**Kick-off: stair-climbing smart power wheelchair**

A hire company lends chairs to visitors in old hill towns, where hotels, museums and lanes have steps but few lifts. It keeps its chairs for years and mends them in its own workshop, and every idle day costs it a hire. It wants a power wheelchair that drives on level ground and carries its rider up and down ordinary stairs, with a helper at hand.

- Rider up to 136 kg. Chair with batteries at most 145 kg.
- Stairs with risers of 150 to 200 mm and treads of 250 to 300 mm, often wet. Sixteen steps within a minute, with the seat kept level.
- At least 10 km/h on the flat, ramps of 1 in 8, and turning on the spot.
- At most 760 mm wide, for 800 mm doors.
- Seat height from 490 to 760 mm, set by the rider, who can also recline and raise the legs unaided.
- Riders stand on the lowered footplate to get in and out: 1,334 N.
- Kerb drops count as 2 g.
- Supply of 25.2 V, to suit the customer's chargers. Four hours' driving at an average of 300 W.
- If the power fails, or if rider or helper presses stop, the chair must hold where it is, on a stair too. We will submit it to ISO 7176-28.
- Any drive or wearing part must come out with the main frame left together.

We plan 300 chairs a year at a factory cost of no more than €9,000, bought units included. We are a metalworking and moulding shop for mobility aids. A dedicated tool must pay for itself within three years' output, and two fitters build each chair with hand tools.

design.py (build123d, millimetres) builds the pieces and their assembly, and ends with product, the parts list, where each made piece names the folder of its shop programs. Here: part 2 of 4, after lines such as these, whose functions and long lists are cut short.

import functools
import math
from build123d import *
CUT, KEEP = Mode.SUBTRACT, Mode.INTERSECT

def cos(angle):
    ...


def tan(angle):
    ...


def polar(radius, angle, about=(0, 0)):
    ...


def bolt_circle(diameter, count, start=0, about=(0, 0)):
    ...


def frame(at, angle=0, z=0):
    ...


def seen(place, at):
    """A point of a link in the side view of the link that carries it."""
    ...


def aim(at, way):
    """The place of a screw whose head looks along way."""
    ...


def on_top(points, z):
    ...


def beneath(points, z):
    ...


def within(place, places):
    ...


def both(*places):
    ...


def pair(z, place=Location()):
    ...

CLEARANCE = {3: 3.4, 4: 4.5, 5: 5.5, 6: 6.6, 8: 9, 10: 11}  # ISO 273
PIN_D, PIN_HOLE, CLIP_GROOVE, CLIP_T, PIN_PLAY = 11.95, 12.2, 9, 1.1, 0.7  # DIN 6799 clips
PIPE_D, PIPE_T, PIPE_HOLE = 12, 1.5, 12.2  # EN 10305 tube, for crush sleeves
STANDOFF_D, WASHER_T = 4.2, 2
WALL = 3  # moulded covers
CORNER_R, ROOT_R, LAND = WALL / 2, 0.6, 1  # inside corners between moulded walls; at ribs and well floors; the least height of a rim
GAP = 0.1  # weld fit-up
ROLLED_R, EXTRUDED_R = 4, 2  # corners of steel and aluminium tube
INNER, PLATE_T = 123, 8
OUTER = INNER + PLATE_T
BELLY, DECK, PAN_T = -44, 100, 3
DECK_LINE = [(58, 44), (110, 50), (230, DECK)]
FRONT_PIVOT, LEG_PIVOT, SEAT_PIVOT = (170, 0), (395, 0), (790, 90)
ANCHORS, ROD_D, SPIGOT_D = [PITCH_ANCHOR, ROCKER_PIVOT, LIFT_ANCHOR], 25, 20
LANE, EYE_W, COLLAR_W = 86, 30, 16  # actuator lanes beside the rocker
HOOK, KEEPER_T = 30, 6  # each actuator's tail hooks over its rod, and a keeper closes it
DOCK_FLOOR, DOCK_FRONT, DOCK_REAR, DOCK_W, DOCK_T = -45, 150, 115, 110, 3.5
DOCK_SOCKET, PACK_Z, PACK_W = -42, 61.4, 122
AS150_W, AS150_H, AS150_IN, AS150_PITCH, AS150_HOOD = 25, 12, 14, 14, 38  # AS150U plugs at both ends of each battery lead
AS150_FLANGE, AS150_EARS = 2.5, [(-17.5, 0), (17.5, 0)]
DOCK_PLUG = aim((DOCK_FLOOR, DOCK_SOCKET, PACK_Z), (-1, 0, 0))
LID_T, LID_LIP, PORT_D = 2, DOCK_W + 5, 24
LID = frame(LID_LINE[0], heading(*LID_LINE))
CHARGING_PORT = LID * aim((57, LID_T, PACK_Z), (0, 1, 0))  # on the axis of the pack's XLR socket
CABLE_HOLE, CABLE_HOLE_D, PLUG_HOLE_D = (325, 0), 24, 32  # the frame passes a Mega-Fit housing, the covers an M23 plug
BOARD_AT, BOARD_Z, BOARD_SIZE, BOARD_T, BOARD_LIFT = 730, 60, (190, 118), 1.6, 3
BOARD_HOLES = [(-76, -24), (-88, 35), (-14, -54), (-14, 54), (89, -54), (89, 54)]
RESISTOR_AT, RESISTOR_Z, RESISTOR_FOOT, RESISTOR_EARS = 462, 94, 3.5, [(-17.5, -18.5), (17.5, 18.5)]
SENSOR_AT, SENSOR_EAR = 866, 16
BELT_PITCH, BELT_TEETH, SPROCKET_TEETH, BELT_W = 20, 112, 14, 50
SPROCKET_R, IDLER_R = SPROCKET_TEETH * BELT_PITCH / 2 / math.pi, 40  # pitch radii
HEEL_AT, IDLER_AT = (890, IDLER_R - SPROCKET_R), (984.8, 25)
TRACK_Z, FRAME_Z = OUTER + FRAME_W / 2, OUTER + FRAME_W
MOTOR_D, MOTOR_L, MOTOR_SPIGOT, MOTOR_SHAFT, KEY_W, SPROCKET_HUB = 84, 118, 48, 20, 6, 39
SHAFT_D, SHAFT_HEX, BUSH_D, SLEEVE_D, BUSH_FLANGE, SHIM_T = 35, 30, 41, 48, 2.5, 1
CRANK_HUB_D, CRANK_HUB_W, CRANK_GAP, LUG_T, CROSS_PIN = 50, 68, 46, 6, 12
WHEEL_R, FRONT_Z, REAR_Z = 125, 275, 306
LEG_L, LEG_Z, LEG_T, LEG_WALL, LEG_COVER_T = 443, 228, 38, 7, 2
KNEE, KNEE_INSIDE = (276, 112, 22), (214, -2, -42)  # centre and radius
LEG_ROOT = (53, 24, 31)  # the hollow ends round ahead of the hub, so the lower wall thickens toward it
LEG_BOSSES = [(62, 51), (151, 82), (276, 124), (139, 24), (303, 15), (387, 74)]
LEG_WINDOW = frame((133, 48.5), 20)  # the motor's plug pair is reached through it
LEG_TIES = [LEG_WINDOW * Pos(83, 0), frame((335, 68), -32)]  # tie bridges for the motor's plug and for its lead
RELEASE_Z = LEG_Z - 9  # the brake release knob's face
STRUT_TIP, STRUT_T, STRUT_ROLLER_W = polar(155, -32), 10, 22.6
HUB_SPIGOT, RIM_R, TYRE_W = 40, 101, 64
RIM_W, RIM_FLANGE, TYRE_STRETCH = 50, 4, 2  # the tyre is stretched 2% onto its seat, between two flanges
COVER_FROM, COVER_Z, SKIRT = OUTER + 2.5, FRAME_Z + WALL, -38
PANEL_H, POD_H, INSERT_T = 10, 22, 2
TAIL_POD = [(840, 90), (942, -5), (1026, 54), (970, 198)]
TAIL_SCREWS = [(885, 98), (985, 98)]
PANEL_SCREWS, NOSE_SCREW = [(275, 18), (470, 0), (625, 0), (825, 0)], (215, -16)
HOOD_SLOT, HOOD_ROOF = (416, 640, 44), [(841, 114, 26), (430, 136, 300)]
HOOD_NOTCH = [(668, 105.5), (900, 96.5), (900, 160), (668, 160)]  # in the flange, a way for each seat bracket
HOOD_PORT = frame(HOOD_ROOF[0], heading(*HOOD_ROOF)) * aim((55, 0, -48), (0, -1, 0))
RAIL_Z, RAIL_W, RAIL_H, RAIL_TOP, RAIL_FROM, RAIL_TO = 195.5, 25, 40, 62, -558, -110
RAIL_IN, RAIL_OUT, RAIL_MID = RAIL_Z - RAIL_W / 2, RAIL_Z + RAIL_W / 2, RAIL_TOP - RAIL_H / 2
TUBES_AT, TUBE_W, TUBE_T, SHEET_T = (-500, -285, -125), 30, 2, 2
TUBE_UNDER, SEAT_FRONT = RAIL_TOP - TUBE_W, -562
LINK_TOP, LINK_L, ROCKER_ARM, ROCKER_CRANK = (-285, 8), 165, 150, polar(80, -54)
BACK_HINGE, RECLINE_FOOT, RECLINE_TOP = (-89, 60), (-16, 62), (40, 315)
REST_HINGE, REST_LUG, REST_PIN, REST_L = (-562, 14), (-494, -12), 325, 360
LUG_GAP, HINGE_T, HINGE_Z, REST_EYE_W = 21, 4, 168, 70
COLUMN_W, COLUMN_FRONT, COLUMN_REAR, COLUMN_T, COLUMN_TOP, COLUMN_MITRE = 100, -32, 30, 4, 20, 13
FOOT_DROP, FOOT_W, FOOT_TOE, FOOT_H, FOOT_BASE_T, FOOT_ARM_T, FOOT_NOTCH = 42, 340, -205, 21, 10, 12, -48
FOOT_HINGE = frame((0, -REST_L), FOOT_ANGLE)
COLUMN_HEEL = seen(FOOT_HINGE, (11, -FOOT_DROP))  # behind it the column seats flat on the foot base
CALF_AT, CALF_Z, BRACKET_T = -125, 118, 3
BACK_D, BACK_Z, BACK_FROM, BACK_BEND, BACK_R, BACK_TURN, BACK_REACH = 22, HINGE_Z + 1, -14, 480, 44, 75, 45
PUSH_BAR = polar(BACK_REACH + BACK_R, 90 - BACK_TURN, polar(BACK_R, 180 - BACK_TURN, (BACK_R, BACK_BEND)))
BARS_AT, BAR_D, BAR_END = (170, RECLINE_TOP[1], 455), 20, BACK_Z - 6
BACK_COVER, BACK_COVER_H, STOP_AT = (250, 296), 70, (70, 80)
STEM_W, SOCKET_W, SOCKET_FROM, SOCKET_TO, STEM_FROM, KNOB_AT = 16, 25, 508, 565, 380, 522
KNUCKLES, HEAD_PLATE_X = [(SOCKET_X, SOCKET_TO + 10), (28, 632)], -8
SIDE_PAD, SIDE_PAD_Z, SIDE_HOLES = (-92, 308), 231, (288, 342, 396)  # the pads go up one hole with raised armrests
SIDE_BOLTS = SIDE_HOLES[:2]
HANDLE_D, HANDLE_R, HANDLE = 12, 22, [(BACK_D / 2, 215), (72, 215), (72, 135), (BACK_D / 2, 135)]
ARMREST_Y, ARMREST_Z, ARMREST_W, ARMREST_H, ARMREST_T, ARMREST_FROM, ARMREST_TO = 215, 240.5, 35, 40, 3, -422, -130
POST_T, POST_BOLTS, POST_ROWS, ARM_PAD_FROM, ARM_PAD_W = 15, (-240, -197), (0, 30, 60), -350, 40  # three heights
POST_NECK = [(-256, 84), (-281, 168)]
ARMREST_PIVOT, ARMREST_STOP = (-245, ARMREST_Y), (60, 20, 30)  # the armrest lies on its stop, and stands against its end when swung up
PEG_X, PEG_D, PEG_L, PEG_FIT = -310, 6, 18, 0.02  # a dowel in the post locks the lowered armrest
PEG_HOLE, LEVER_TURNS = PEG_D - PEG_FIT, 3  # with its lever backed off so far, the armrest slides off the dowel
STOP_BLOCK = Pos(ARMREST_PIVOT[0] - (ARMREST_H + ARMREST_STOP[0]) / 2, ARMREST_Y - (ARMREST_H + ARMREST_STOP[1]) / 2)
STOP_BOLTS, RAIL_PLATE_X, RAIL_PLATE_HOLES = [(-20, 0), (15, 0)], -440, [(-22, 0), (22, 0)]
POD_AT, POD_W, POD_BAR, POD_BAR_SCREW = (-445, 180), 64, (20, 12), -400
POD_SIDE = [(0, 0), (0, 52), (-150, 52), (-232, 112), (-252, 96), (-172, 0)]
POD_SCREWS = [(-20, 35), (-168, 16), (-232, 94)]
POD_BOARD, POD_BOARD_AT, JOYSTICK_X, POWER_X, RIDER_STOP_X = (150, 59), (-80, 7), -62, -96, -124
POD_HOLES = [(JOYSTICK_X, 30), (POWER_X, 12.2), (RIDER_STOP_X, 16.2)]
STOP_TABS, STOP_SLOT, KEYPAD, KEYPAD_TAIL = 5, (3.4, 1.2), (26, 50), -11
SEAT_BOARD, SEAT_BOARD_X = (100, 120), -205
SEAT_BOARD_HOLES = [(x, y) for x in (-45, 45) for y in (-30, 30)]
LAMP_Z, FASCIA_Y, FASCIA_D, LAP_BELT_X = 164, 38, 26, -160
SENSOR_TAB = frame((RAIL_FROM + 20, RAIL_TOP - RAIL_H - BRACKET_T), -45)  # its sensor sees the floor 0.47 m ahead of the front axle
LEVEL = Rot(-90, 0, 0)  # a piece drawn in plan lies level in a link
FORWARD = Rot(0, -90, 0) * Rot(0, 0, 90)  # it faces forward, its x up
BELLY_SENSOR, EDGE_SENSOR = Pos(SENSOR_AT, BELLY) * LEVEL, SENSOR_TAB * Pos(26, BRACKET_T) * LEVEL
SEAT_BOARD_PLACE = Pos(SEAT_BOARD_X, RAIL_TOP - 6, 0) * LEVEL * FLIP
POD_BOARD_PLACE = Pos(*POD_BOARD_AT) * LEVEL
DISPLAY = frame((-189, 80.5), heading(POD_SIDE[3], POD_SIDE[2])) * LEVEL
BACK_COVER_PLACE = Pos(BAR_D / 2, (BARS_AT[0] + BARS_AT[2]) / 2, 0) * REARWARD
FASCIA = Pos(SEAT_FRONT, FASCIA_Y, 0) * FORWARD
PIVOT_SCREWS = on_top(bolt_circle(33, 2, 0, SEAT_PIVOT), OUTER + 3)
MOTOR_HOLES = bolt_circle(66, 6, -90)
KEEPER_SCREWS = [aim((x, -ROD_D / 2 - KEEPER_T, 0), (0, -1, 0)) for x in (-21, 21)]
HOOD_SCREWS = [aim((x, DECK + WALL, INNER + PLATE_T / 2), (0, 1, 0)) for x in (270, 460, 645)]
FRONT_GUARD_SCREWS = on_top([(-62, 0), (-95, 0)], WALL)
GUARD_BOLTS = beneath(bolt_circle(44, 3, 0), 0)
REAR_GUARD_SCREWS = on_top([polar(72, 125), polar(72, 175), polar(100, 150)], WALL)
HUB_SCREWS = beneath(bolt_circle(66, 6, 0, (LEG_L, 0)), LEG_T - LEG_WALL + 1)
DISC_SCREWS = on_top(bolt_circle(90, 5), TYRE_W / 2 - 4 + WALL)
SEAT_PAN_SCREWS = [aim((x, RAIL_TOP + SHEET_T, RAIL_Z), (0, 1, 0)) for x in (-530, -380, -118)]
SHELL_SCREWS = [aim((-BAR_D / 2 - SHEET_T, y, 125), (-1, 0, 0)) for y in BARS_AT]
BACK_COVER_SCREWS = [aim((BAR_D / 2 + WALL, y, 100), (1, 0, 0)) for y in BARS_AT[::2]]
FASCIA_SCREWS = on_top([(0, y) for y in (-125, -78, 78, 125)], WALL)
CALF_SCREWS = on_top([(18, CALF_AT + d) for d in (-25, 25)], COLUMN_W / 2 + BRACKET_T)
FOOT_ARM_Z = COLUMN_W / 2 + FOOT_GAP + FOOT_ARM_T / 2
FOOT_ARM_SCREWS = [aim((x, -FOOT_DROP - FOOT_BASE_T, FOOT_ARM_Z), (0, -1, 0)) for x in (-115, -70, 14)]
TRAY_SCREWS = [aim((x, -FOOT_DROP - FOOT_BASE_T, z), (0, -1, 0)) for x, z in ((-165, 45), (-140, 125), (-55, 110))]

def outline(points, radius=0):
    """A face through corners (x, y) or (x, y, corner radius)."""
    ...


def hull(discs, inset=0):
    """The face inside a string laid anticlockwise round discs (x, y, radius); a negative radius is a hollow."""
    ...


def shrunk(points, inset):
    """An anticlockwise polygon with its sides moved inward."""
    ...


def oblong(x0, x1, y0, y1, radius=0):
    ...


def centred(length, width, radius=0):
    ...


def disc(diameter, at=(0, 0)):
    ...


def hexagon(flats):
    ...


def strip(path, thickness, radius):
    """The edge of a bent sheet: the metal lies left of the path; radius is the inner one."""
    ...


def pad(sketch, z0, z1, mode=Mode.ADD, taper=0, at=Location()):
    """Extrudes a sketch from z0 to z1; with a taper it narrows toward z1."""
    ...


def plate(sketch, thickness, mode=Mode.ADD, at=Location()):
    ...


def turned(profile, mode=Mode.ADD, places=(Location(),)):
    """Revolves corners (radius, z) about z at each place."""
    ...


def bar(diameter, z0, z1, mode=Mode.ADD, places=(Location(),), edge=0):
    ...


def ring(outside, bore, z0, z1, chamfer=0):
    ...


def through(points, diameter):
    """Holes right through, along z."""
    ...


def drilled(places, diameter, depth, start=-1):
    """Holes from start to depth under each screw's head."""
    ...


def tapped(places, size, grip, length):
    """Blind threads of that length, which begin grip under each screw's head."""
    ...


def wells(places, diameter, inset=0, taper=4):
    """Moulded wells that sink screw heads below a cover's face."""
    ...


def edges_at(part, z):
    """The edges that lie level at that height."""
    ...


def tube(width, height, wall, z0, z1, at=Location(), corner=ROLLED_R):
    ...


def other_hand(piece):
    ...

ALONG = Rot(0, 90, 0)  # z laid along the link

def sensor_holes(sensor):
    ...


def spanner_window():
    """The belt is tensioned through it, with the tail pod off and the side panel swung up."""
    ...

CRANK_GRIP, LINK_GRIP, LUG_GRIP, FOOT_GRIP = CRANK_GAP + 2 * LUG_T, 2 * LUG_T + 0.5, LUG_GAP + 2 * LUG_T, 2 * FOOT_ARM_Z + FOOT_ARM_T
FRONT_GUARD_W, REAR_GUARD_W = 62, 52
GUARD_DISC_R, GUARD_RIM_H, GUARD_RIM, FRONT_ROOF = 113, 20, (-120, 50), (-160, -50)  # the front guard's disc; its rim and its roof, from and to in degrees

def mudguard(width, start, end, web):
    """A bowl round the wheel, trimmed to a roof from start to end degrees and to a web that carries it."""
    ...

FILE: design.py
@functools.cache
def make_front_mudguard_left():
    r = GUARD_DISC_R
    with BuildPart() as p:
        mudguard(FRONT_GUARD_W, *FRONT_ROOF, 2 * r)
        rim = [(r - 5, 1), (r, 1), (r, 0), (r - 0.4, -GUARD_RIM_H), (r - 2.2, -GUARD_RIM_H), (r - 2.6, 0, CORNER_R), (r - 5, 0)]
        root = [(r - 1, 1), (r + 2, 1), (r + 2, 0), (r, 0, CORNER_R), (r - 0.4, -GUARD_RIM_H), (r - 1, -GUARD_RIM_H)]  # where the rim runs under the roof
        for profile, end in ((rim, GUARD_RIM[1]), (root, FRONT_ROOF[1] - 1)):
            add(Rot(0, 0, GUARD_RIM[0]) * Solid.revolve(Plane.XZ * outline(profile), end - GUARD_RIM[0], Axis.Z))
        through([(0, 0)], 32)
        through(FRONT_GUARD_SCREWS, CLEARANCE[5])
        through(GUARD_BOLTS, CLEARANCE[4])
    return p.part


def make_front_mudguard_right():
    return other_hand(make_front_mudguard_left())


@functools.cache
def make_rear_mudguard_left():
    with BuildPart() as p:
        mudguard(REAR_GUARD_W, 45, 220, 170)
        through([(0, 0)], 92)
        through(REAR_GUARD_SCREWS, CLEARANCE[5])
    return p.part


def make_rear_mudguard_right():
    return other_hand(make_rear_mudguard_left())


# ---- Rear legs and wheels
LEG_EDGE = [(0, 0, 37), KNEE_INSIDE, (LEG_L, 0, 53), KNEE]


def leg_section(z, inset=0, edge=LEG_EDGE):
    return Pos(0, 0, z) * hull(edge, inset + z * tan(2))


def leg_casting(stock=0):
    """The leg as cast, with stock on its two faces."""
    floor, hollow = LEG_T - LEG_WALL, [LEG_ROOT, *LEG_EDGE[1:]]
    with BuildPart() as p:
        loft([leg_section(-stock), leg_section(LEG_T + stock)], ruled=True)
        loft([leg_section(z, inset, hollow) for z, inset in ((-stock, LEG_WALL), (floor - 3, LEG_WALL), (floor, LEG_WALL + 3))], ruled=True, mode=CUT)
        turned([(0, -stock), (7 - stock * tan(2), -stock), (7 + (floor + 1) * tan(2), floor + 1), (0, floor + 1)], places=on_top(LEG_BOSSES, 0))
    return p.part


@functools.cache
def make_rear_leg_left():
    with BuildPart() as p:
        add(leg_casting())
        pad(hexagon(SHAFT_HEX), 0, LEG_T, CUT)
        through([(LEG_L, 0)], HUB_SPIGOT)
        through(HUB_SCREWS, CLEARANCE[6])
        drilled(HUB_SCREWS, 12, 0, -3)
        through(within(Pos(LEG_L, 0), REAR_GUARD_SCREWS), 5)
        tapped(beneath(LEG_BOSSES, 0), 4, 0, 10)
    return p.part


def make_rear_leg_right():
    return other_hand(make_rear_leg_left())


def make_leg_cover():
    with BuildPart() as p:
        plate(hull(LEG_EDGE, 1), LEG_COVER_T)
        through([(0, 0)], 51)
        through(LEG_BOSSES, CLEARANCE[4])
        through([(LEG_L, 0)], 52)
        plate(centred(136, 32, 14), LEG_COVER_T, CUT, LEG_WINDOW)
        for bridge in LEG_TIES:
            for y in (-6, 6):
                plate(centred(10, 4, 1.5), LEG_COVER_T, CUT, bridge * Pos(0, y))
    return p.part


def make_landing_strut():
    with BuildPart() as p:
        plate(hull([(0, 0, 17), (*STRUT_TIP, 13)]), STRUT_T)
        plate(disc(62), STRUT_T)
        plate(hexagon(SHAFT_HEX + 0.2), STRUT_T, CUT)
        through([STRUT_TIP], PIN_HOLE)
    return p.part


def make_landing_roller():
    with BuildPart() as p:
        ring(31, PIN_HOLE, -STRUT_ROLLER_W, 0, 1)
    return p.part


def make_tyre():
    half = TYRE_W / 2
    with BuildPart() as p:
        side = [(WHEEL_R, half, 16), (RIM_R + 6, half), (RIM_R + RIM_FLANGE, half - 3), (RIM_R + RIM_FLANGE, RIM_W / 2), (RIM_R - TYRE_STRETCH, RIM_W / 2)]
        turned([(r, -z, *corner) for r, z, *corner in side[::-1]] + side)
        for side in (1, -1):
            with BuildSketch(Plane.XY.offset(side * 6)):
                with PolarLocations(WHEEL_R, 36, 2.5 * side):
                    Rectangle(8, 3)
            extrude(amount=side * half, mode=CUT)
    return p.part


# ---- Covers
def beam_cover_body(inset=0):
    def level(z, draft, bevel):
        discs = [(0, 0, 71), (860, -52, 16), (1018, 56, 16), (966, 191, 16), (838, 134 - bevel, -30), (240, 44 - bevel, 60), (85, 173, -100)]
        return Pos(0, 0, z) * hull(discs, draft + inset)

    shoulder = COVER_Z - 16 - inset / 2
    with BuildPart() as p:
        loft([level(COVER_FROM, 0, 0), level(shoulder, 2.3, 2), level(COVER_Z - inset, 5, 19 - inset / 2)], ruled=True)
        if inset:
            fillet(edges_at(p, shoulder), WALL)
        pad(disc(56 - 2 * inset, SEAT_PIVOT), COVER_FROM, COVER_Z - inset, taper=3)
        if inset:
            fillet(edges_at(p, COVER_Z - inset), CORNER_R)
        face, wider = COVER_Z - inset, inset / 3  # a sunk ring round the sprocket's axis
        turned([(18 - wider, face), (21 - wider, face - 2), (29 + wider, face - 2), (32 + wider, face)], CUT)
    return p.part


@functools.cache
def make_beam_cover_left():
    with BuildPart() as p:
        add(beam_cover_body())
        add(beam_cover_body(WALL), mode=CUT)
        pad(outline([(-90, 4), (-90, -90), (960, -90), (960, SKIRT + 3), (10, SKIRT + 3)]), COVER_FROM - 1, COVER_Z + 1, CUT, 3)
        pad(hull([(*at, IDLER_R + 22) for at in (HEEL_AT, IDLER_AT)]), COVER_FROM - 1, FRAME_Z - 1, CUT, 3)
        through([FRONT_PIVOT, LEG_PIVOT], 54)
        through([CABLE_HOLE], PLUG_HOLE_D)
        pad(spanner_window(), FRAME_Z - 1, COVER_Z + 1, CUT, 3)
        through([*PANEL_SCREWS, NOSE_SCREW, *TAIL_SCREWS], 5.5)
    return p.part


def make_beam_cover_right():
    return other_hand(make_beam_cover_left())


def side_panel_body(inset=0):
    foot = [(195, 56), (296, -34), (890, -34), (926, -8), (833, 79), (235, 79)]
    crest = [(222, 46), (301, -24), (886, -24), (910, -7), (846, 53), (240, 53)]
    base, top = COVER_Z - inset, COVER_Z + PANEL_H - inset
    with BuildPart() as p:
        loft([Pos(0, 0, base) * outline(foot, 5), Pos(0, 0, base + LAND) * outline(shrunk(foot, 0.1), 4.9), Pos(0, 0, top) * outline(crest, 3)], ruled=True)
        wells(on_top(PANEL_SCREWS, COVER_Z + WALL), 9, inset)
        if inset:
            fillet(edges_at(p, top), CORNER_R)
        r = CORNER_R if inset else 0
        turned([(0, base), (33, base), (24, top, r), (20, top, r), (18, top - 1.5, ROOT_R), (0, top - 1.5)], places=[Pos(SEAT_PIVOT[0], SEAT_PIVOT[1] - 8)])
    return p.part


@functools.cache
def make_side_panel_left():
    with BuildPart() as p:
        add(side_panel_body())
        add(side_panel_body(WALL), mode=CUT)
        pad(hull([(*LEG_PIVOT, 28), (LEG_PIVOT[0], -60, 28)]), COVER_Z - 1, COVER_Z + PANEL_H + 1, CUT, 3)  # it lifts off the leg shaft
        through([CABLE_HOLE], PLUG_HOLE_D)
        through(PANEL_SCREWS, 5.5)
    return p.part


def make_side_panel_right():
    return other_hand(make_side_panel_left())


def tail_pod_body(inset=0):
    top = COVER_Z + POD_H
    with BuildPart() as p:
        loft([Pos(0, 0, z) * outline(shrunk(TAIL_POD, draft + inset), 14 - draft - inset) for z, draft in ((COVER_Z, 0), (top - inset, 4))], ruled=True)
        pad(outline(shrunk(TAIL_POD, 12 - inset), 5 + inset), top + 1, top - 3 - inset, CUT, 5)
        fillet(edges_at(p, top - WALL), 1 if inset else ROOT_R)  # inside the narrow rim, and round the insert's seat
        if inset:
            turned([(0, COVER_Z), (4.6, COVER_Z), (5, top - 2 * WALL, CORNER_R), (8, top - 2 * WALL), (8, top), (0, top)], CUT, on_top(TAIL_SCREWS, 0))
    return p.part


@functools.cache
def make_tail_pod_left():
    with BuildPart() as p:
        add(tail_pod_body())
        add(tail_pod_body(WALL), mode=CUT)
        turned([(0, COVER_Z), (2.8, COVER_Z), (2.4, COVER_Z + POD_H), (0, COVER_Z + POD_H)], CUT, on_top(TAIL_SCREWS, 0))
    return p.part


def make_tail_pod_right():
    return other_hand(make_tail_pod_left())


def make_tail_insert():
    with BuildPart() as p:
        plate(outline(shrunk(TAIL_POD, 13), 5), INSERT_T)
        through(TAIL_SCREWS, CLEARANCE[4])
    return p.part


def under_deck(rise=0):
    """All that lies under the side plates' top edge, or rise above it."""
    line = [(900, DECK), *DECK_LINE[:0:-1], (6, 38), (6, -20), (900, -20)]
    return outline(shrunk(line, -rise), rise)


@functools.cache
def hood_hump(inset=0):
    side = [(85, 10), (848, 10), *HOOD_ROOF, (252, 164, 45), (112, 72, 60)]
    plan = [(60, -136), (900, -104), (900, 104), (60, 136)]
    with BuildPart() as p:
        plate(outline(shrunk(side, inset)), 300)
        pad(outline(shrunk(plan, inset)), 0, 200, KEEP, 5, LEVEL)
        fillet([e for e in p.edges() if e.bounding_box().max.Y > 40 and abs(e.center().Z) > 50], 18 - inset)
    return p.part


def hood_body():
    """The hump, blended into its flange: first the front, then the tail."""
    with BuildPart() as p:
        for span in ((60, 700), (700, 844)):
            with BuildPart() as length:
                add(hood_hump())
                plate(oblong(*span, 0, 300), 3 * OUTER, KEEP)
                plate(under_deck(WALL) & oblong(*span, 0, 300), 3 * OUTER)
                fillet([e for e in length.edges(Select.NEW) if round(e.center().X) not in span], CORNER_R)
        plate(oblong(0, 900, 0, 300), 2 * OUTER + 4, KEEP)
    return p.part


def make_hood():
    with BuildPart() as p:
        add(hood_body())
        add(hood_hump(WALL), mode=CUT)
        plate(under_deck(), 400, CUT)
        pad(oblong(*HOOD_SLOT[:2], -HOOD_SLOT[2], HOOD_SLOT[2], 12), DECK, 160, CUT, 3, LEVEL)
        for side in (1, -1):
            pad(outline([(x, side * z) for x, z in HOOD_NOTCH], 4), DECK - 1, DECK + 2 * WALL, CUT, 3, LEVEL)
        pad(disc(PORT_D + 0.4), -5, 3, CUT, 3, Pos(HOOD_PORT.position) * LEVEL)
        drilled(both(*HOOD_SCREWS), 5.5, WALL + 1)
    return p.part


# ---- Seat cradle
def make_seat_rail():
    with BuildPart() as p:
        tube(RAIL_W, RAIL_H, TUBE_T, RAIL_FROM, RAIL_TO, Pos(0, RAIL_MID) * ALONG)
        through([(x, RAIL_MID) for x in (*POST_BOLTS, LAP_BELT_X)], PIPE_HOLE)
        drilled(within(Pos(0, 0, -RAIL_Z), SEAT_PAN_SCREWS), 3.8, 6)
        through(within(Pos(RAIL_PLATE_X, RAIL_MID), on_top(RAIL_PLATE_HOLES, 0)), 3.8)  # pilot holes in both walls, so that one rail serves either side
    return p.part


def make_rail_plate():
    with BuildPart() as p:
        pad(centred(80, 32, 4), 0, HINGE_T)
        through(RAIL_PLATE_HOLES, 5.5)
    return p.part


def make_sensor_tab():
    knee = seen(SENSOR_TAB, (0, 0))
    with BuildPart() as p:
        plate(strip([(RAIL_FROM + 2, knee[1]), knee, seen(SENSOR_TAB, (39, 0))], BRACKET_T, 3), 2 * SENSOR_EAR + 12)
        sensor_holes(EDGE_SENSOR)
    return p.part


def crush_sleeve(length):
    with BuildPart() as p:
        ring(PIPE_D, PIPE_D - 2 * PIPE_T, 0, length)
    return p.part


def make_rail_sleeve():
    return crush_sleeve(RAIL_W)


def make_armrest_sleeve():
    return crush_sleeve(ARMREST_W - ARMREST_T)


def make_seat_tube():
    with BuildPart() as p:
        tube(TUBE_W, TUBE_W, TUBE_T, -RAIL_IN, RAIL_IN)
    return p.part


def make_seat_bracket():
    front, rear = TUBES_AT[1] - TUBE_W / 2, TUBES_AT[2] + TUBE_W / 2
    edge = [(front, TUBE_UNDER), (front, TUBE_UNDER - 10, 4), (-70, 4, 40), (*polar(25, -115), 0), (*polar(25, 72), 0), (rear, RAIL_TOP - 6), (rear, TUBE_UNDER)]
    with BuildPart() as p:
        plate(outline(edge), LUG_T)
        plate(disc(51), LUG_T)
        through([(0, 0)], 34 + 2 * GAP)
    return p.part


BOSS_W, BOSS_BORE = 20, 23
BOSS_Z = INNER - 0.5 - BOSS_W / 2


def make_pivot_boss():
    with BuildPart() as p:
        ring(34, BOSS_BORE, -BOSS_W / 2, BOSS_W / 2, 0.5)
    return p.part


def make_seat_pivot_pin():
    r, tip, head = 9.985, INNER - BOSS_W - 1.5, OUTER + 3
    with BuildPart() as p:
        turned([(0, tip), (r - 0.8, tip), (r, tip + 0.8), (r, OUTER), (22, OUTER), (22, head - 0.5), (21.5, head), (0, head)])
        through(within(Pos(*SEAT_PIVOT).inverse(), PIVOT_SCREWS), CLEARANCE[5])
    return p.part


def make_link_lug():
    reach = TUBE_UNDER - LINK_TOP[1]
    with BuildPart() as p:
        plate(outline([(-14, reach), (-14, -14, 13), (14, -14, 13), (14, reach)]), LUG_T)
        through([(0, 0)], PIN_HOLE)
    return p.part


def make_leg_rest_lug():
    face = TUBES_AT[0] - TUBE_W / 2
    with BuildPart() as p:
        plate(hull([(*REST_HINGE, 17), (*REST_LUG, 13)]), LUG_T)
        plate(outline([polar(16, 115, REST_HINGE), polar(12, -50, REST_LUG), (face + TUBE_W - 4, TUBE_UNDER), (face, TUBE_UNDER), (face, RAIL_TOP - 6)]), LUG_T)
        through([REST_HINGE], 20 + 2 * GAP)
        through([REST_LUG], PIN_HOLE)
    return p.part


def make_hinge_tube():
    half = COLUMN_W / 2 - COLUMN_T - 0.4
    with BuildPart() as p:
        ring(20, PIN_HOLE, -half, half)
    return p.part


def make_recline_lug():
    face, (x, y) = TUBES_AT[2] + TUBE_W / 2, RECLINE_FOOT
    with BuildPart() as p:
        plate(outline([(face, RAIL_TOP - 2), (face, TUBE_UNDER), (face - 26, TUBE_UNDER), (face - 26, TUBE_UNDER - 7, 3), (face + 14, TUBE_UNDER - 7, 20),
                       (x + 14, y - 12, 12), (x + 14, y + 14, 12)]), LUG_T)
        through([RECLINE_FOOT], PIN_HOLE)
    return p.part


def make_back_hinge_clevis():
    base, half = RAIL_TO + HINGE_T - BACK_HINGE[0], LUG_GRIP / 2 - HINGE_T
    with BuildPart() as p:
        plate(strip([(18, -half), (base, -half), (base, half), (18, half)], HINGE_T, 4), 50, at=Pos(0, -10) * LEVEL)
        through([(0, 0)], PIN_HOLE)
    return p.part


def make_seat_pan():
    with BuildPart() as p:
        plate(strip([(RAIL_TO - 2, RAIL_TOP + SHEET_T), (SEAT_FRONT, RAIL_TOP + SHEET_T), (SEAT_FRONT, 20)], SHEET_T, 2), 2 * RAIL_OUT)
        plate(oblong(SEAT_FRONT - 1, SEAT_FRONT + 8, 0, 70), COLUMN_W + 20, CUT)
        drilled(both(*SEAT_PAN_SCREWS), 5.5, 3)
        drilled(within(SEAT_BOARD_PLACE, on_top(SEAT_BOARD_HOLES, 0)), STANDOFF_D, 9)
        drilled(within(FASCIA, FASCIA_SCREWS), 2.8, 6)
        drilled(within(FASCIA, on_top([(0, LAMP_Z), (0, -LAMP_Z)], 0)), 16, 3)
    return p.part


def fascia_body(inset=0):
    with BuildPart() as p:
        loft([Pos(0, 0, z) * centred(51 - 6 * z / FASCIA_D - 2 * inset, 424 - 40 * z / FASCIA_D - 2.6 * inset, 12 - inset) for z in (0, FASCIA_D - inset)], ruled=True)
        fillet(edges_at(p, FASCIA_D - inset), CORNER_R + WALL - inset)
        wells(FASCIA_SCREWS, 8, inset, 2)
        if inset:
            fillet([e for e in edges_at(p, FASCIA_D - inset) if e.is_closed], CORNER_R)
    return p.part


def make_fascia():
    with BuildPart() as p:
        add(fascia_body())
        add(fascia_body(WALL), mode=CUT)
        pad(oblong(-50, 16, -COLUMN_W / 2 - 6, COLUMN_W / 2 + 6, 10), -1, FASCIA_D + 1, CUT, 3)
        through(FASCIA_SCREWS, CLEARANCE[4])
        through([(0, LAMP_Z), (0, -LAMP_Z)], 16.4)
    return p.part


def make_board_cover():
    length, width = SEAT_BOARD
    with BuildPart() as p:
        pad(centred(length + 6, width + 6, 5), -5.5, 24)
        pad(centred(length + 2, width + 2, 3), -5.5, 22, CUT)
        pad(centred(length - 12, width + 10), -5.5, 16, CUT)  # plug windows
        bar(7, BOARD_T, 23, places=on_top(SEAT_BOARD_HOLES, 0))
        through(SEAT_BOARD_HOLES, CLEARANCE[3])
    return p.part


def pillow(rows, nose, corner, base, screws=(), tapes=()):
    """A cushion along x through rows (x, half width, height, hollow); nose and corner round its ends; its flat back lies base under z = 0."""
    start, end = rows[0][0], rows[-1][0]

    def section(x):
        a, b = next((a, b) for a, b in zip(rows, rows[1:]) if x <= b[0])
        f = (1 - cos(180 * (x - a[0]) / (b[0] - a[0]))) / 2
        half, high, hollow = (u + (v - u) * f for u, v in zip(a[1:], b[1:]))
        full, wide = (math.sqrt(1 - (1 - min((min(x - start, end - x) + 0.02 * r) / r, 1)) ** 2) for r in (nose, corner))
        half -= corner * (1 - wide)
        edges = []
        for top, dip in ((high, hollow), (-1.6 * base, 0)):
            side = [(half, 0), (half - 0.03 * abs(top), 0.5 * top), (0.93 * half, top), (0.72 * half, top), (0.45 * half, top - 0.9 * dip)]
            poles = [(x, y, z * full) for y, z in (*side, (0, top - dip), *((-y, z) for y, z in side[::-1]))]
            edges.append(Edge.make_bspline(poles, [0, 0, 0, *range(9), 8, 8, 8], 3))
        return Wire(edges)

    runs = [max(nose, corner) * (1 - cos(a)) for a in range(0, 91, 18)]
    while runs[-1] < (end - start) / 2:
        runs.append(runs[-1] + 1.25 * (runs[-1] - runs[-2]))
    runs = [run * (end - start) / 2 / runs[-1] for run in runs]
    with BuildPart() as p:
        add(Solid.make_loft([section(x) for x in (*(start + run for run in runs), *(end - run for run in runs[-2::-1]))]))
        split(bisect_by=Plane.XY.offset(-base))
        if screws:
            turned([(0, -1), (7.5, -1), (5.5, 5), (0, 5)], CUT, on_top([seen(s, (0, 0)) for s in screws], -base))
        for tape in tapes:
            pad(Pos(*tape) * centred(TAPE[0] + 6, TAPE[1] + 6, 3), -base - 1, TAPE[2] - base, CUT, 20)
    return p.part


CUSHION_BASE, PAD_BASE, HEAD_BASE = 10, 6, 20
TAPE, SEAT_TAPES, BACK_TAPES = (300, 50, 2), [(-360, 110), (-360, -110)], [(320, 70), (320, -70)]  # both cushions peel off


def make_seat_cushion():
    return pillow([(-585, 215, 52, 6), (-400, 215, 56, 12), (-270, 205, 54, 14), (-122, 203, 48, 10)], 40, 50, CUSHION_BASE,
                  within(LEVEL.inverse(), both(*SEAT_PAN_SCREWS[:2])), SEAT_TAPES)


def make_back_cushion():
    return pillow([(112, 192, 85, 40), (215, 200, 100, 52), (390, 184, 62, 20), (540, 160, 48, 8)], 40, 60, CUSHION_BASE,
                  within(FORWARD.inverse(), both(*SHELL_SCREWS)), BACK_TAPES)

def make_headrest_pad():
    return pillow([(-78, 130, 78, 42), (78, 130, 78, 42)], 45, 55, HEAD_BASE)


def make_side_pad():
    return pillow([(-98, 50, 24, -2), (0, 66, 26, -2), (98, 50, 24, -2)], 18, 26, PAD_BASE)


def make_calf_pad():
    return pillow([(-82, 62, 28, 8), (82, 54, 24, 6)], 16, 22, PAD_BASE)


def make_arm_pad():
    return pillow([(x, ARM_PAD_W / 2, 15, -1) for x in (ARM_PAD_FROM, ARMREST_TO)], 12, 10, 3)


# ---- Back and headrest
def make_back_frame():
    knee = (0, BACK_BEND + BACK_R * tan(BACK_TURN / 2))
    side = [(0, BACK_FROM), knee, PUSH_BAR]
    with BuildPart() as p:
        with BuildLine():
            FilletPolyline(*((x, y, BACK_Z) for x, y in side), *((x, y, -BACK_Z) for x, y in side[::-1]), radius=BACK_R)
        with BuildSketch(Plane((0, BACK_FROM, BACK_Z), z_dir=(0, 1, 0))):
            Circle(BACK_D / 2)
            Circle(BACK_D / 2 - TUBE_T, mode=CUT)
        sweep()
        through([(0, 0)], PIN_HOLE)
        through([(0, y) for y in SIDE_HOLES], CLEARANCE[6])
    return p.part


def make_grab_handle():
    with BuildPart() as p:
        with BuildLine():
            FilletPolyline(*HANDLE, radius=HANDLE_R)
        with BuildSketch(Plane(HANDLE[0], z_dir=(1, 0, 0))):
            Circle(HANDLE_D / 2)
        sweep()
    return p.part


def make_back_bar():
    here = Pos(0, -BARS_AT[0])
    with BuildPart() as p:
        tube(BAR_D, TUBE_W, TUBE_T, -BAR_END, BAR_END)
        bar(BACK_D + GAP, -20, 20, CUT, both(aim((0, 0, BACK_Z), (0, 1, 0))))
        drilled(both(here * SHELL_SCREWS[0], here * BACK_COVER_SCREWS[0]), 3.8, 6)
    return p.part


def make_back_shell():
    with BuildPart() as p:
        pad(outline([(130, -156), (440, -156), (520, -130), (520, 130), (440, 156), (130, 156)], 30), 0, SHEET_T)
        drilled(within((Pos(-BAR_D / 2, 0) * FORWARD).inverse(), both(*SHELL_SCREWS)), 5.5, 3)
    return p.part


def back_cover_body(inset=0):
    high, wide = BACK_COVER
    with BuildPart() as p:
        pad(centred(high - 2 * inset, wide - 2 * inset, 35 - inset), 0, BACK_COVER_H - inset, taper=8)
        fillet(p.edges().group_by(Axis.Z)[-1], 14 - inset)
        if not inset:
            pad(centred(high + 62, wide + 8, 30), 0, WALL)
            fillet(p.faces().filter_by(Plane.XY).sort_by(Axis.Z)[1].inner_wires().edges(), CORNER_R)
    return p.part


def make_back_cover():
    with BuildPart() as p:
        add(back_cover_body())
        add(back_cover_body(WALL), mode=CUT)
        pad(oblong(-200, -90, -42, 42), -1, BACK_COVER_H - 6, CUT, 4)  # way for the actuator
        through([STOP_AT], 16.2)  # IEC 60947-5-1 16 mm hole
        through(within(BACK_COVER_PLACE.inverse(), both(*BACK_COVER_SCREWS)), 6)
    return p.part


def make_back_lug():
    with BuildPart() as p:
        plate(outline([(BAR_D / 2 - RECLINE_TOP[0], -14), (14, -14, 13), (14, 14, 13), (BAR_D / 2 - RECLINE_TOP[0], 14)]), LUG_T)
        through([(0, 0)], PIN_HOLE)
    return p.part


def make_headrest_socket():
    with BuildPart() as p:
        tube(SOCKET_W, SOCKET_W, 4, SOCKET_FROM, SOCKET_TO, LEVEL)
        drilled([Pos(0, KNOB_AT, SOCKET_W / 2)], CLEARANCE[6], 5)
    return p.part


def make_headrest_stem():
    with BuildPart() as p:
        pad(centred(STEM_W, STEM_W), STEM_FROM, KNUCKLES[0][1] + 10, at=LEVEL)
        through([(0, KNUCKLES[0][1])], CLEARANCE[6])
    return p.part


def make_headrest_link():
    with BuildPart() as p:
        plate(hull([(*k, 10) for k in KNUCKLES]), HINGE_T)
        through(KNUCKLES, CLEARANCE[6])
    return p.part


def make_headrest_block():
    x, y = KNUCKLES[1]
    with BuildPart() as p:
        pad(centred(STEM_W, STEM_W), HEAD_PLATE_X, x + 10, at=Pos(0, y) * ALONG)
        through([KNUCKLES[1]], CLEARANCE[6])
    return p.part


def make_headrest_plate():
    with BuildPart() as p:
        pad(centred(100, 200, 35), 0, BRACKET_T)
    return p.part


def make_side_pad_bracket():
    near, middle = BACK_Z + BACK_D / 2, sum(SIDE_BOLTS) / 2
    with BuildPart() as p:
        plate(strip([(16, -near), (-13, -near), (-19, -SIDE_PAD_Z), (SIDE_PAD[0] - 35, -SIDE_PAD_Z)], HINGE_T, 4), 76, at=LEVEL)
        through([(0, y - middle) for y in SIDE_BOLTS], CLEARANCE[6])
        plate(oblong(SIDE_PAD[0] + 15, -42, -20, 20, 8), 2 * SIDE_PAD_Z + 20, CUT)
    return p.part


# ---- Armrests and control pod
def make_armrest_post():
    low, top = RAIL_TOP - RAIL_H - POST_ROWS[-1] + 6, ARMREST_Y + 18
    edge = [(-256, low), (-182, low), (-182, RAIL_TOP - 6), (-194, RAIL_TOP + 14), (-225, 185), (-225, top), (-327, top), (-327, 173), *POST_NECK[::-1]]
    with BuildPart() as p:
        plate(outline(edge, 8), POST_T)
        through([*((x, RAIL_MID - row) for x in POST_BOLTS for row in POST_ROWS), ARMREST_PIVOT], 8)
        through(within(STOP_BLOCK, on_top(STOP_BOLTS, 0)), 8)
        through([(PEG_X, ARMREST_Y)], PEG_HOLE)
    return p.part


def make_armrest_stop():
    with BuildPart() as p:
        pad(centred(*ARMREST_STOP[:2]), 0, ARMREST_STOP[2])
        through(STOP_BOLTS, 8.4)
    return p.part


def make_armrest_tube():
    pivot = [(ARMREST_PIVOT[0], 0)]
    with BuildPart() as p:
        tube(ARMREST_W, ARMREST_H, ARMREST_T, ARMREST_FROM, ARMREST_TO, ALONG, EXTRUDED_R)
        through(pivot, 8.2)
        drilled(beneath(pivot, -ARMREST_W / 2), PIPE_HOLE, ARMREST_T + 1)
        drilled(beneath([(PEG_X, 0)], -ARMREST_W / 2), CLEARANCE[PEG_D], ARMREST_T + 1)
        through([(POD_BAR_SCREW, 0)], CLEARANCE[6])
    return p.part


def make_armrest_plug():
    with BuildPart() as p:
        pad(centred(ARMREST_W, ARMREST_H, 2), ARMREST_FROM - 3, ARMREST_FROM, at=ALONG)
        pad(centred(ARMREST_W - 6.4, ARMREST_H - 6.4, 3), ARMREST_FROM, ARMREST_FROM + 40, at=ALONG)
        pad(centred(POD_BAR[1] + 0.4, POD_BAR[0] + 0.4), ARMREST_FROM - 3, ARMREST_FROM + 40, CUT, at=ALONG)
        through([(POD_BAR_SCREW, 0)], CLEARANCE[6])
    return p.part


def make_pod_bar():
    with BuildPart() as p:
        pad(centred(*POD_BAR[::-1]), POD_AT[0] - 38, ARMREST_FROM + 40, at=ALONG)
        through([(POD_BAR_SCREW, 0)], CLEARANCE[6])
        through([(POD_AT[0] + POD_SCREWS[0][0], 0)], 4)
    return p.part


POD_EDGE = [(*corner, radius) for corner, radius in zip(POD_SIDE, (9, 9, 25, 9, 9, 50))]


@functools.cache
def pod_shell():
    with BuildPart() as room:
        plate(outline(shrunk(POD_EDGE, WALL)), POD_W - 2 * WALL)
        fillet([e for e in room.edges() if abs(e.center().Z) > 1], 3)
    with BuildPart() as p:
        plate(outline(POD_EDGE), POD_W)
        fillet([e for e in p.edges() if abs(e.center().Z) > 1], 6)
        add(room.part, mode=CUT)
        y = ARMREST_Y - POD_AT[1]
        plate(oblong(-42, -2, y - 13, 50), POD_BAR[1] + 8)  # socket for the bar
        bar(11, 1 - POD_W / 2, POD_W / 2 - 1, places=on_top(POD_SCREWS, 0))
        plate(oblong(-38.3, 1, y - POD_BAR[0] / 2 - 0.2, y + POD_BAR[0] / 2 + 0.2), POD_BAR[1] + 0.4, CUT)
        pad(centred(72, POD_W - 4), -11, -2, at=DISPLAY)  # pocket for the display
        pad(centred(66.5, 50.5), -8.3, -WALL + 0.2, CUT, at=DISPLAY)
        pad(centred(58, 44, 2), -12, 1, CUT, at=DISPLAY)
        for z in (1, -1):  # grooves for the board
            pad(oblong(-158, -2, 2, POD_BOARD_AT[1] + 4), z * (POD_BOARD[1] / 2 - 2), z * (POD_W / 2 - 2))
        pad(centred(POD_BOARD[0] + 0.5, POD_BOARD[1] + 0.5), -0.2, BOARD_T + 0.2, CUT, at=POD_BOARD_PLACE)
        plate(oblong(-6, 1, POD_BOARD_AT[1] + 1, y - 14), 18, CUT)  # plug window
        for x, diameter in POD_HOLES:
            drilled([aim((x, POD_SIDE[1][1], 0), (0, 1, 0))], diameter, WALL + 1)
        pad(centred(2, 14.6), -WALL - 1, 1, CUT, at=Pos(POWER_X + KEYPAD_TAIL, POD_SIDE[1][1]) * LEVEL)
        drilled([aim((-14, 0, 0), (0, -1, 0))], 4, WALL + 1)  # drain and sound hole
    return p.part


def pod_parting(play=0):
    """The inner half's side of the lap joint, which is laid in sealant."""
    with BuildPart() as p:
        pad(centred(600, 300), 0, POD_W)
        pad(outline(shrunk(POD_EDGE, 1.6 - play)) - outline(shrunk(POD_EDGE, WALL + 0.2 + play)), -2 - play, 0)
        for x, diameter in POD_HOLES:
            pad(Pos(x, POD_SIDE[1][1]) * centred(diameter + 3 - 2 * play, 10), -3, 0, CUT)
    return p.part


def make_pod_inner_half():
    with BuildPart() as p:
        add(pod_shell())
        add(pod_parting(), mode=KEEP)
        through(POD_SCREWS, 3.9)
        bar(7.4, 9, POD_W, CUT, on_top(POD_SCREWS, 0))
    return p.part


def make_pod_outer_half():
    with BuildPart() as p:
        add(pod_shell())
        add(pod_parting(0.35), mode=CUT)
        drilled(on_top(POD_SCREWS, 0), 2.7, 19)
    return p.part


# ---- Leg rest
def make_leg_rest_column():
    half = COLUMN_W / 2
    with BuildPart() as p:
        pad(strip([(COLUMN_REAR, half), (COLUMN_FRONT, half), (COLUMN_FRONT, -half), (COLUMN_REAR, -half)], COLUMN_T, 18), COLUMN_HEEL[1] - 1, COLUMN_TOP, at=LEVEL)
        plate(oblong(-100, 20, -40, 0), 2 * COLUMN_W, CUT, frame(COLUMN_HEEL, -COLUMN_MITRE))
        plate(oblong(0, 60, -80, -FOOT_DROP), 2 * COLUMN_W, CUT, FOOT_HINGE)
        through([(0, 0), (0, -REST_PIN), (0, -REST_L)], PIN_HOLE)
        through(CALF_SCREWS, CLEARANCE[5])
        bar(4, -REST_L - 60, COLUMN_TOP, CUT, [p * LEVEL for p in pair(22, Pos(COLUMN_FRONT - 0.8, 0))])  # flutes
    return p.part


def make_column_spacer():
    with BuildPart() as p:
        ring(16, 13, REST_EYE_W / 2 + 0.5, COLUMN_W / 2 - COLUMN_T - 0.3)
    return p.part


def make_calf_bracket():
    half = COLUMN_W / 2
    with BuildPart() as p:
        plate(strip([(COLUMN_REAR, -half), (-4, -half), (-4, -CALF_Z - 35)], BRACKET_T, 4), 90, at=LEVEL)
        through(within(Pos(0, -CALF_AT), CALF_SCREWS), CLEARANCE[5])
    return p.part


def make_foot_arm():
    base = -FOOT_DROP
    with BuildPart() as p:
        plate(outline([(-130, base), (22, base), (14, 15, 12), (-14, 15, 12), (-28, base + 16, 15), (-130, base + 16, 4)]), FOOT_ARM_T)
        through([(0, 0)], PIN_HOLE)
        tapped(within(Pos(0, 0, -FOOT_ARM_Z), FOOT_ARM_SCREWS), 6, FOOT_BASE_T, 10.5)
    return p.part


FOOT_SIDE = [(FOOT_TOE, 70), (FOOT_TOE + 14, 140), (FOOT_TOE + 45, FOOT_W / 2), (-50, FOOT_W / 2), (-5, 125)]
FOOT_PLAN = [*((x, -y) for x, y in FOOT_SIDE), *FOOT_SIDE[::-1]]
FOOT_SOLE = Pos(0, -FOOT_DROP) * LEVEL


def make_foot_base():
    edge = shrunk(FOOT_PLAN, 8)
    with BuildPart() as p:
        pad(outline([*edge[:5], (28, -70), (28, 70), *edge[5:]], 8), -FOOT_BASE_T, 0)
        through(within(FOOT_SOLE.inverse(), both(*FOOT_ARM_SCREWS)), CLEARANCE[6])
        through(within(FOOT_SOLE.inverse(), both(*TRAY_SCREWS)), 6)
        for y in (-90, 0, 90):
            pad(Pos(-150, y) * centred(36, 22, 8), -FOOT_BASE_T, 0, CUT)
    return p.part


def footplate_body(inset=0):
    with BuildPart() as p:
        pad(outline(shrunk(FOOT_PLAN, inset), 12 - inset), 0, FOOT_H - inset, taper=4)
        fillet(edges_at(p, FOOT_H - inset), CORNER_R + WALL - inset)
        if not inset:
            for k in range(-5, 6):  # tread ribs
                pad(oblong(FOOT_TOE + 38, FOOT_NOTCH - 18, 26 * k - 3, 26 * k + 3, 2.5), FOOT_H, FOOT_H + 0.8, taper=20)
            fillet(p.faces().filter_by(Plane.XY).group_by(Axis.Z)[1].face().inner_wires().edges(), ROOT_R)
    return p.part


def make_footplate():
    bosses = on_top([seen(FOOT_SOLE.inverse() * s, (0, 0)) for s in both(*TRAY_SCREWS)], 0)
    roof = FOOT_H - WALL
    with BuildPart() as p:
        add(footplate_body())
        add(footplate_body(WALL), mode=CUT)
        for y in (-145, -90, -20, 20, 90, 145):
            pad(oblong(FOOT_TOE + 32, FOOT_NOTCH - 4, y - 1.1, y + 1.1), roof, 0, taper=1)
        turned([(0, 0), (4.6, 0), (4.9, roof), (0, roof)], places=bosses)
        fillet(p.faces().filter_by(Plane.XY).group_by(Axis.Z)[1].face().inner_wires().edges(), ROOT_R)
        turned([(0, 0), (1.92, 0), (1.75, roof), (0, roof)], CUT, bosses)
        pad(oblong(FOOT_NOTCH - (FOOT_H + 1) * tan(3), 20, -67, 67), -1, FOOT_H + 1, CUT, 3)
    return p.part


# ---- Boards, and the nets on their plugs from pin 1 on
def actuator_pins(name):
    return ["+3V3", f"{name}_POT", "GND", f"{name}_M1", None, f"{name}_M2"]


HUB_PHASES = ["HUB_U", "HUB_V", "HUB_W"] * 2  # 33 A a phase, on two 20 A pins
HUB_SIGNALS = ["+5V", "GND", "HUB_H1", "HUB_H2", "HUB_H3", "BRAKE_24V", "HUB_BRAKE", "INHIBIT"]
TRACK_PINS = ["+5V", "GND", "TRACK_H1", "TRACK_H2", "TRACK_H3", "TRACK_U", "BRAKE_24V", "TRACK_V", "TRACK_BRAKE", "TRACK_W"]
BUS_PINS, POD_PINS = ["+24V", "GND", "CAN_H", "CAN_L", "STOP", "SEAT_VM", "KEY", None], ["+5V", "GND", "CAN_H", "CAN_L", "STOP", "STOP_MID", "KEY", None]
DRIVE_PLUGS = {"J1": ["GND", "BAT", "INHIBIT"], "J2": HUB_PHASES, "J3": TRACK_PINS, "J4": actuator_pins("A"), "J5": actuator_pins("B"), "J6": BUS_PINS,
               "J7": ["CAN_H", "CAN_L", "GND", "STOP", "KEY", "INHIBIT"], "J8": ["+5V", "GND", "RANGE", None], "J9": ["DUMP", "DUMP_VM"], "J10": HUB_SIGNALS}
HEADERS = {  # pitch, the plug's width beyond its pins, its height, and pin 1 from the board's edge
    "AS150U": (AS150_PITCH, AS150_HOOD + 1 - AS150_PITCH, AS150_H + 1, 18), "Mega-Fit": (5.7, 9, 18, 15.9), "Mini-Fit": (4.2, 7.4, 14, 13.9), "Micro-Fit": (3, 7, 12, 8.9)}
DRIVE_SOCKETS = {  # middle, front (-1) or rear edge, family
    "J2": (-46.3, -1, "Mega-Fit"), "J10": (-27, -1, "Micro-Fit"), "J3": (-5.7, -1, "Mini-Fit"), "J9": (10.7, -1, "Mini-Fit"), "J4": (22.8, -1, "Mini-Fit"),
    "J5": (47.2, -1, "Mini-Fit"), "J1": (-17, 1, "AS150U"), "J6": (11, 1, "Micro-Fit"), "J7": (28, 1, "Micro-Fit"), "J8": (42, 1, "Micro-Fit")}
SEAT_PLUGS = {"J1": BUS_PINS, "J2": POD_PINS[:-1], "J3": actuator_pins("BACK"), "J4": actuator_pins("REST"), "J7": ["+24V", "STOP_MID"],
              **{ref: ["+24V", f"{side}_LAMP", "+5V", "GND", f"{side}_EDGE"] for ref, side in (("J5", "LEFT"), ("J6", "RIGHT"))}}
SEAT_SOCKETS, PEG_INSET = {"J1": (22, -1), "J2": (-9, -1), "J3": (12, 1), "J4": (-15, 1), "J5": (-34, 1), "J6": (-34, -1), "J7": (34, 1)}, 4.58
SEAT_ROWS = {ref: 1 if ref in ("J2", "J5", "J6") else 2 for ref in SEAT_PLUGS}  # a lead fits only the headers that have its pin-out
POD_PLUGS = {"J1": POD_PINS, "J2": ["+5V", "GND", "LCD_TX", "LCD_RX"]}


def board(size, holes, peg_holes):
    with BuildPart() as p:
        pad(centred(*size), 0, BOARD_T)
        if holes:
            through(holes, 3.2)
        through(peg_holes, 3)  # the headers' pegs
    return p.part


def pegs(nets, family="Micro-Fit", rows=2):
    """A header's pegs: across from its middle, and in from the board's edge."""
    pitch, _, _, inset = HEADERS[family]
    half = pitch * (len(nets) // rows - 1) / 2
    if family == "Micro-Fit":
        return [(way * (half - 2.15), PEG_INSET) for way in ((-1, 1) if len(nets) // rows > 3 else (0,))]
    return [(way * half, inset - 7.3) for way in ((-1, 1) if half else (0,)) if family != "AS150U"]


def make_drive_board():
    return board(BOARD_SIZE, BOARD_HOLES, [(side * (BOARD_SIZE[0] / 2 - inset), y + across) for ref, (y, side, family) in DRIVE_SOCKETS.items()
                                           for across, inset in pegs(DRIVE_PLUGS[ref], family)])


def make_seat_board():
    return board(SEAT_BOARD, SEAT_BOARD_HOLES, [(x + across, side * (SEAT_BOARD[1] / 2 - inset)) for ref, (x, side) in SEAT_SOCKETS.items()
                                                for across, inset in pegs(SEAT_PLUGS[ref], rows=SEAT_ROWS[ref])])


def make_pod_board():
    with BuildPart() as p:
        add(board(POD_BOARD, [], [(POD_BOARD[0] / 2 - inset, across) for across, inset in pegs(POD_PINS)]))
        with BuildSketch(), Locations([(RIDER_STOP_X - POD_BOARD_AT[0], side * STOP_TABS / 2) for side in (1, -1)]):
            SlotOverall(*STOP_SLOT)
        extrude(amount=BOARD_T, mode=CUT)
    return p.part


# ---- Bought units
def make_track_gearmotor():
    r = MOTOR_D / 2
    with BuildPart() as p:
        turned([(0, -MOTOR_L), (r - 5, -MOTOR_L, 3), (r - 5, -96), (r, -96), (r, -54), (r - 2, -54), (r - 2, -14), (r, -14), (r, 0),  # brake, motor, gearbox
                (MOTOR_SPIGOT / 2 - 0.03, 0), (MOTOR_SPIGOT / 2 - 0.03, 4), (12.55, 4), (12.55, -25), (0, -25)])
        drilled(on_top(MOTOR_HOLES, 0), 6, 14)
    return p.part


SHAFT_SEAT = TRACK_Z - BELT_W / 2 - INNER
SHAFT_END = SHAFT_SEAT + SPROCKET_HUB - 0.5


def make_track_gearmotor_shaft():
    with BuildPart() as p:
        bar(25, -24.9, SHAFT_SEAT)
        bar(MOTOR_SHAFT - 0.02, SHAFT_SEAT, SHAFT_END)
        pad(oblong(6, 12.5, 0.01 - KEY_W / 2, KEY_W / 2 - 0.01), SHAFT_SEAT + 2, SHAFT_END - 2)
        drilled([Pos(0, 0, SHAFT_END)], 8, 20)
    return p.part


HUB_FACE = LEG_Z + LEG_T - REAR_Z


def make_hub_motor_stator():
    with BuildPart() as p:
        turned([(0, HUB_FACE - 24), (HUB_SPIGOT / 2 - 0.03, HUB_FACE - 24, 2), (HUB_SPIGOT / 2 - 0.03, HUB_FACE), (44, HUB_FACE), (44, -22), (88, -22), (88, 14), (0, 14)])
        drilled(beneath(bolt_circle(66, 6), HUB_FACE), 6, 16, 0)
        bar(12.1, HUB_FACE - 24, HUB_FACE, CUT)
    return p.part


def make_brake_release():
    """A quarter turn of its cam lifts the brake's armature, so that the chair can be pushed."""
    face = RELEASE_Z - REAR_Z
    with BuildPart() as p:
        pad(centred(HUB_SPIGOT - 2, 8, 3.5), face, face + 18)
        bar(HUB_SPIGOT - 2, face + 18, HUB_FACE - 24.2)
        bar(12, face + 18, HUB_FACE - 0.2)
    return p.part


def make_hub_motor_rotor():
    half = TYRE_W / 2 - 4
    with BuildPart() as p:
        rim = [(RIM_R, RIM_W / 2), (RIM_R + RIM_FLANGE, RIM_W / 2), (RIM_R + RIM_FLANGE, half - 1), (RIM_R + RIM_FLANGE - 1, half)]
        turned([(44.05, -half), *((r, -z) for r, z in rim[::-1]), *rim, (0, half), (0, 14.2), (89, 14.2), (89, -22.2), (44.05, -22.2)])
        drilled(DISC_SCREWS, 4, WALL + 10)
    return p.part


def actuator_barrel(length):
    plate(outline([(-HOOK, -ROD_D / 2), (HOOK + 2, -ROD_D / 2), (HOOK + 2, HOOK), (-HOOK, HOOK, 14)]), EYE_W)
    bar(40, HOOK + 1, length, places=[ALONG], edge=2)
    plate(hull([(0, y, ROD_D / 2 + 0.025) for y in (0, -ROD_D)]), EYE_W, CUT)
    drilled(KEEPER_SCREWS, 8, KEEPER_T + 16)


def make_lift_actuator():
    with BuildPart() as p:
        actuator_barrel(268)
        plate(oblong(31, 91, -27, 32, 10), 56)  # worm gearbox
        bar(56, 20, 140, places=[Pos(60, 3)], edge=5)  # motor
        bar(25.1, 60, 270, CUT, [ALONG])
    return p.part


def make_swing_actuator():
    with BuildPart() as p:
        actuator_barrel(268)
        pad(hull([(0, 0, 25), (0, 46, 25)]), HOOK + 1, 72, at=ALONG)  # gearbox
        bar(45, 60, 160, places=[Pos(0, 46) * ALONG], edge=4)  # motor
        bar(25.1, 60, 270, CUT, [ALONG])
    return p.part


def make_actuator_rod():
    with BuildPart() as p:
        bar(25, -235, -9, places=[ALONG])
        plate(outline([(-14, -13), (13, -13, 12), (13, 13, 12), (-14, 13)]), CRANK_GAP - 1)
        through([(0, 0)], 12.05)
    return p.part


def inline_case(length, neck):
    with BuildPart() as p:
        plate(hull([(0, 0, 12), (neck + 4, 0, 12)]), LUG_GAP - 1)
        turned([(0, neck), (20, neck, 3), (20, neck + 114, 3), (15, neck + 119), (15, length, 2), (10.05, length), (10.05, 130), (0, 130)], places=[ALONG])
        through([(0, 0)], 12.05)
    return p.part


def inline_rod(length, eye):
    with BuildPart() as p:
        bar(20, -length, -16, places=[ALONG])
        plate(outline([(-18, -11), (11, -11, 10), (11, 11, 10), (-18, 11)]), eye)
        through([(0, 0)], 12.05)
    return p.part


def make_inline_actuator():
    return inline_case(245, 36)


def make_inline_rod():
    return inline_rod(138, LUG_GAP - 0.6)


def make_leg_rest_actuator():
    return inline_case(280, 62)


def make_leg_rest_rod():
    return inline_rod(172, REST_EYE_W)


def make_brake_resistor():
    with BuildPart() as p:
        pad(centred(65, 47), 0, RESISTOR_FOOT)
        pad(centred(65, 27), 0, 24)
        for y in (-8, 0, 8):
            pad(Pos(0, y) * centred(65, 4), 20, 24, CUT)
        through(RESISTOR_EARS, CLEARANCE[4])
    return p.part


def make_battery():
    floor, front, rear = DOCK_FLOOR + DOCK_T, -DOCK_T - 0.4, DOCK_T - DOCK_W + 0.4
    with BuildPart() as p:
        plate(outline([(floor, front), (floor, rear), (DOCK_REAR + 1, rear), (DOCK_FRONT - 2, front)], 5), PACK_W)
        plate(oblong(14, 38, -22, 5, 4), 80, CUT, LID)  # grip
        drilled([Pos(0, 0, -PACK_Z) * CHARGING_PORT], 16, 20)  # IEC 61076-2-103 XLR charging socket
        pad(centred(AS150_W + 1, AS150_H + 1), 0, -DOCK_T - AS150_IN - 0.5, CUT, at=Pos(0, 0, -PACK_Z) * DOCK_PLUG)  # floating AS150U outlet
    return p.part


def make_dock_plug():
    with BuildPart() as p:
        pad(centred(45, AS150_W + 3, 4), 0, AS150_FLANGE)
        pad(centred(AS150_W, AS150_H, 5), 0, 5)
        pad(centred(AS150_W - 1, AS150_H - 1, 5), -DOCK_T - AS150_IN, 0)
        through(AS150_EARS, 3.2)
    return p.part


def make_lid_pad():
    with BuildPart() as p:
        plate(oblong(-7.5, 7.5, -3, 0), 230)  # the packs squeeze it to 2.2
    return p.part


def make_thermal_pad():
    with BuildPart() as p:
        pad(centred(20, BOARD_SIZE[1] - 4), -BOARD_LIFT, 0.5)  # the board squeezes it by 0.5
    return p.part


def make_range_sensor():
    with BuildPart() as p:
        pad(centred(20, 2 * SENSOR_EAR + 10, 3), 0, 13)
        bar(14, -2, 0)
        drilled(beneath([(0, SENSOR_EAR), (0, -SENSOR_EAR)], 0), 3, 7)
    return p.part


def make_lamp():
    with BuildPart() as p:
        pad(centred(38, 48, 9), 0, 14, taper=10)
        fillet(p.edges().group_by(Axis.Z)[-1], 4)
        bar(16, -10, 0)
    return p.part


def make_reflector():
    with BuildPart() as p:
        pad(centred(72, 24, 6), 0, 5, taper=20)
    return p.part


STOP_DEPTH = POD_SIDE[1][1] - POD_BOARD_AT[1] - BOARD_T


def make_stop_button():
    with BuildPart() as p:
        turned([(0, -STOP_DEPTH), (8, -STOP_DEPTH), (8, 0), (11, 0), (11, 4), (7, 4), (7, 9), (15, 9), (15, 19, 6), (0, 20)])
    return p.part


def make_power_button():
    with BuildPart() as p:
        turned([(0, -STOP_DEPTH), (6, -STOP_DEPTH), (6, 0), (7, 0), (6.5, 1.5), (4.5, 1.5), (4.5, 4, 1), (0, 4)])
    return p.part


def make_panel_nut(size=16, flats=20):
    with BuildPart() as p:
        pad(hexagon(flats), -WALL - 4, -WALL)
        through([(0, 0)], size)
    return p.part


def make_joystick_base():
    with BuildPart() as p:
        pad(centred(35, 35, 4), -STOP_DEPTH, -WALL)
        bar(29.6, -WALL - 1, 3)
        bar(40, 0, 3)  # sealing flange
        Sphere(9.05, mode=CUT)
        turned([(0, 0), (8, 0), (11, 4), (0, 4)], CUT)
    return p.part


def make_joystick():
    with BuildPart() as p:
        Sphere(9)
        turned([(0, 5), (4, 5), (4, 22), (11, 30, 4), (8, 56, 6), (0, 57)])
    return p.part


def make_gaiter():
    folds = [(19, 2.6), (19, 7), (15, 9), (16, 12), (10, 14), (10, 17), (5, 19), (5, 21)]
    with BuildPart() as p:
        turned([*folds, (3.7, 21), (3.7, 18), (9, 16), (9, 13.2), (14.5, 11.4), (13.8, 8.4), (17, 6.4), (17, 2.6)])  # stretched over the stick
    return p.part
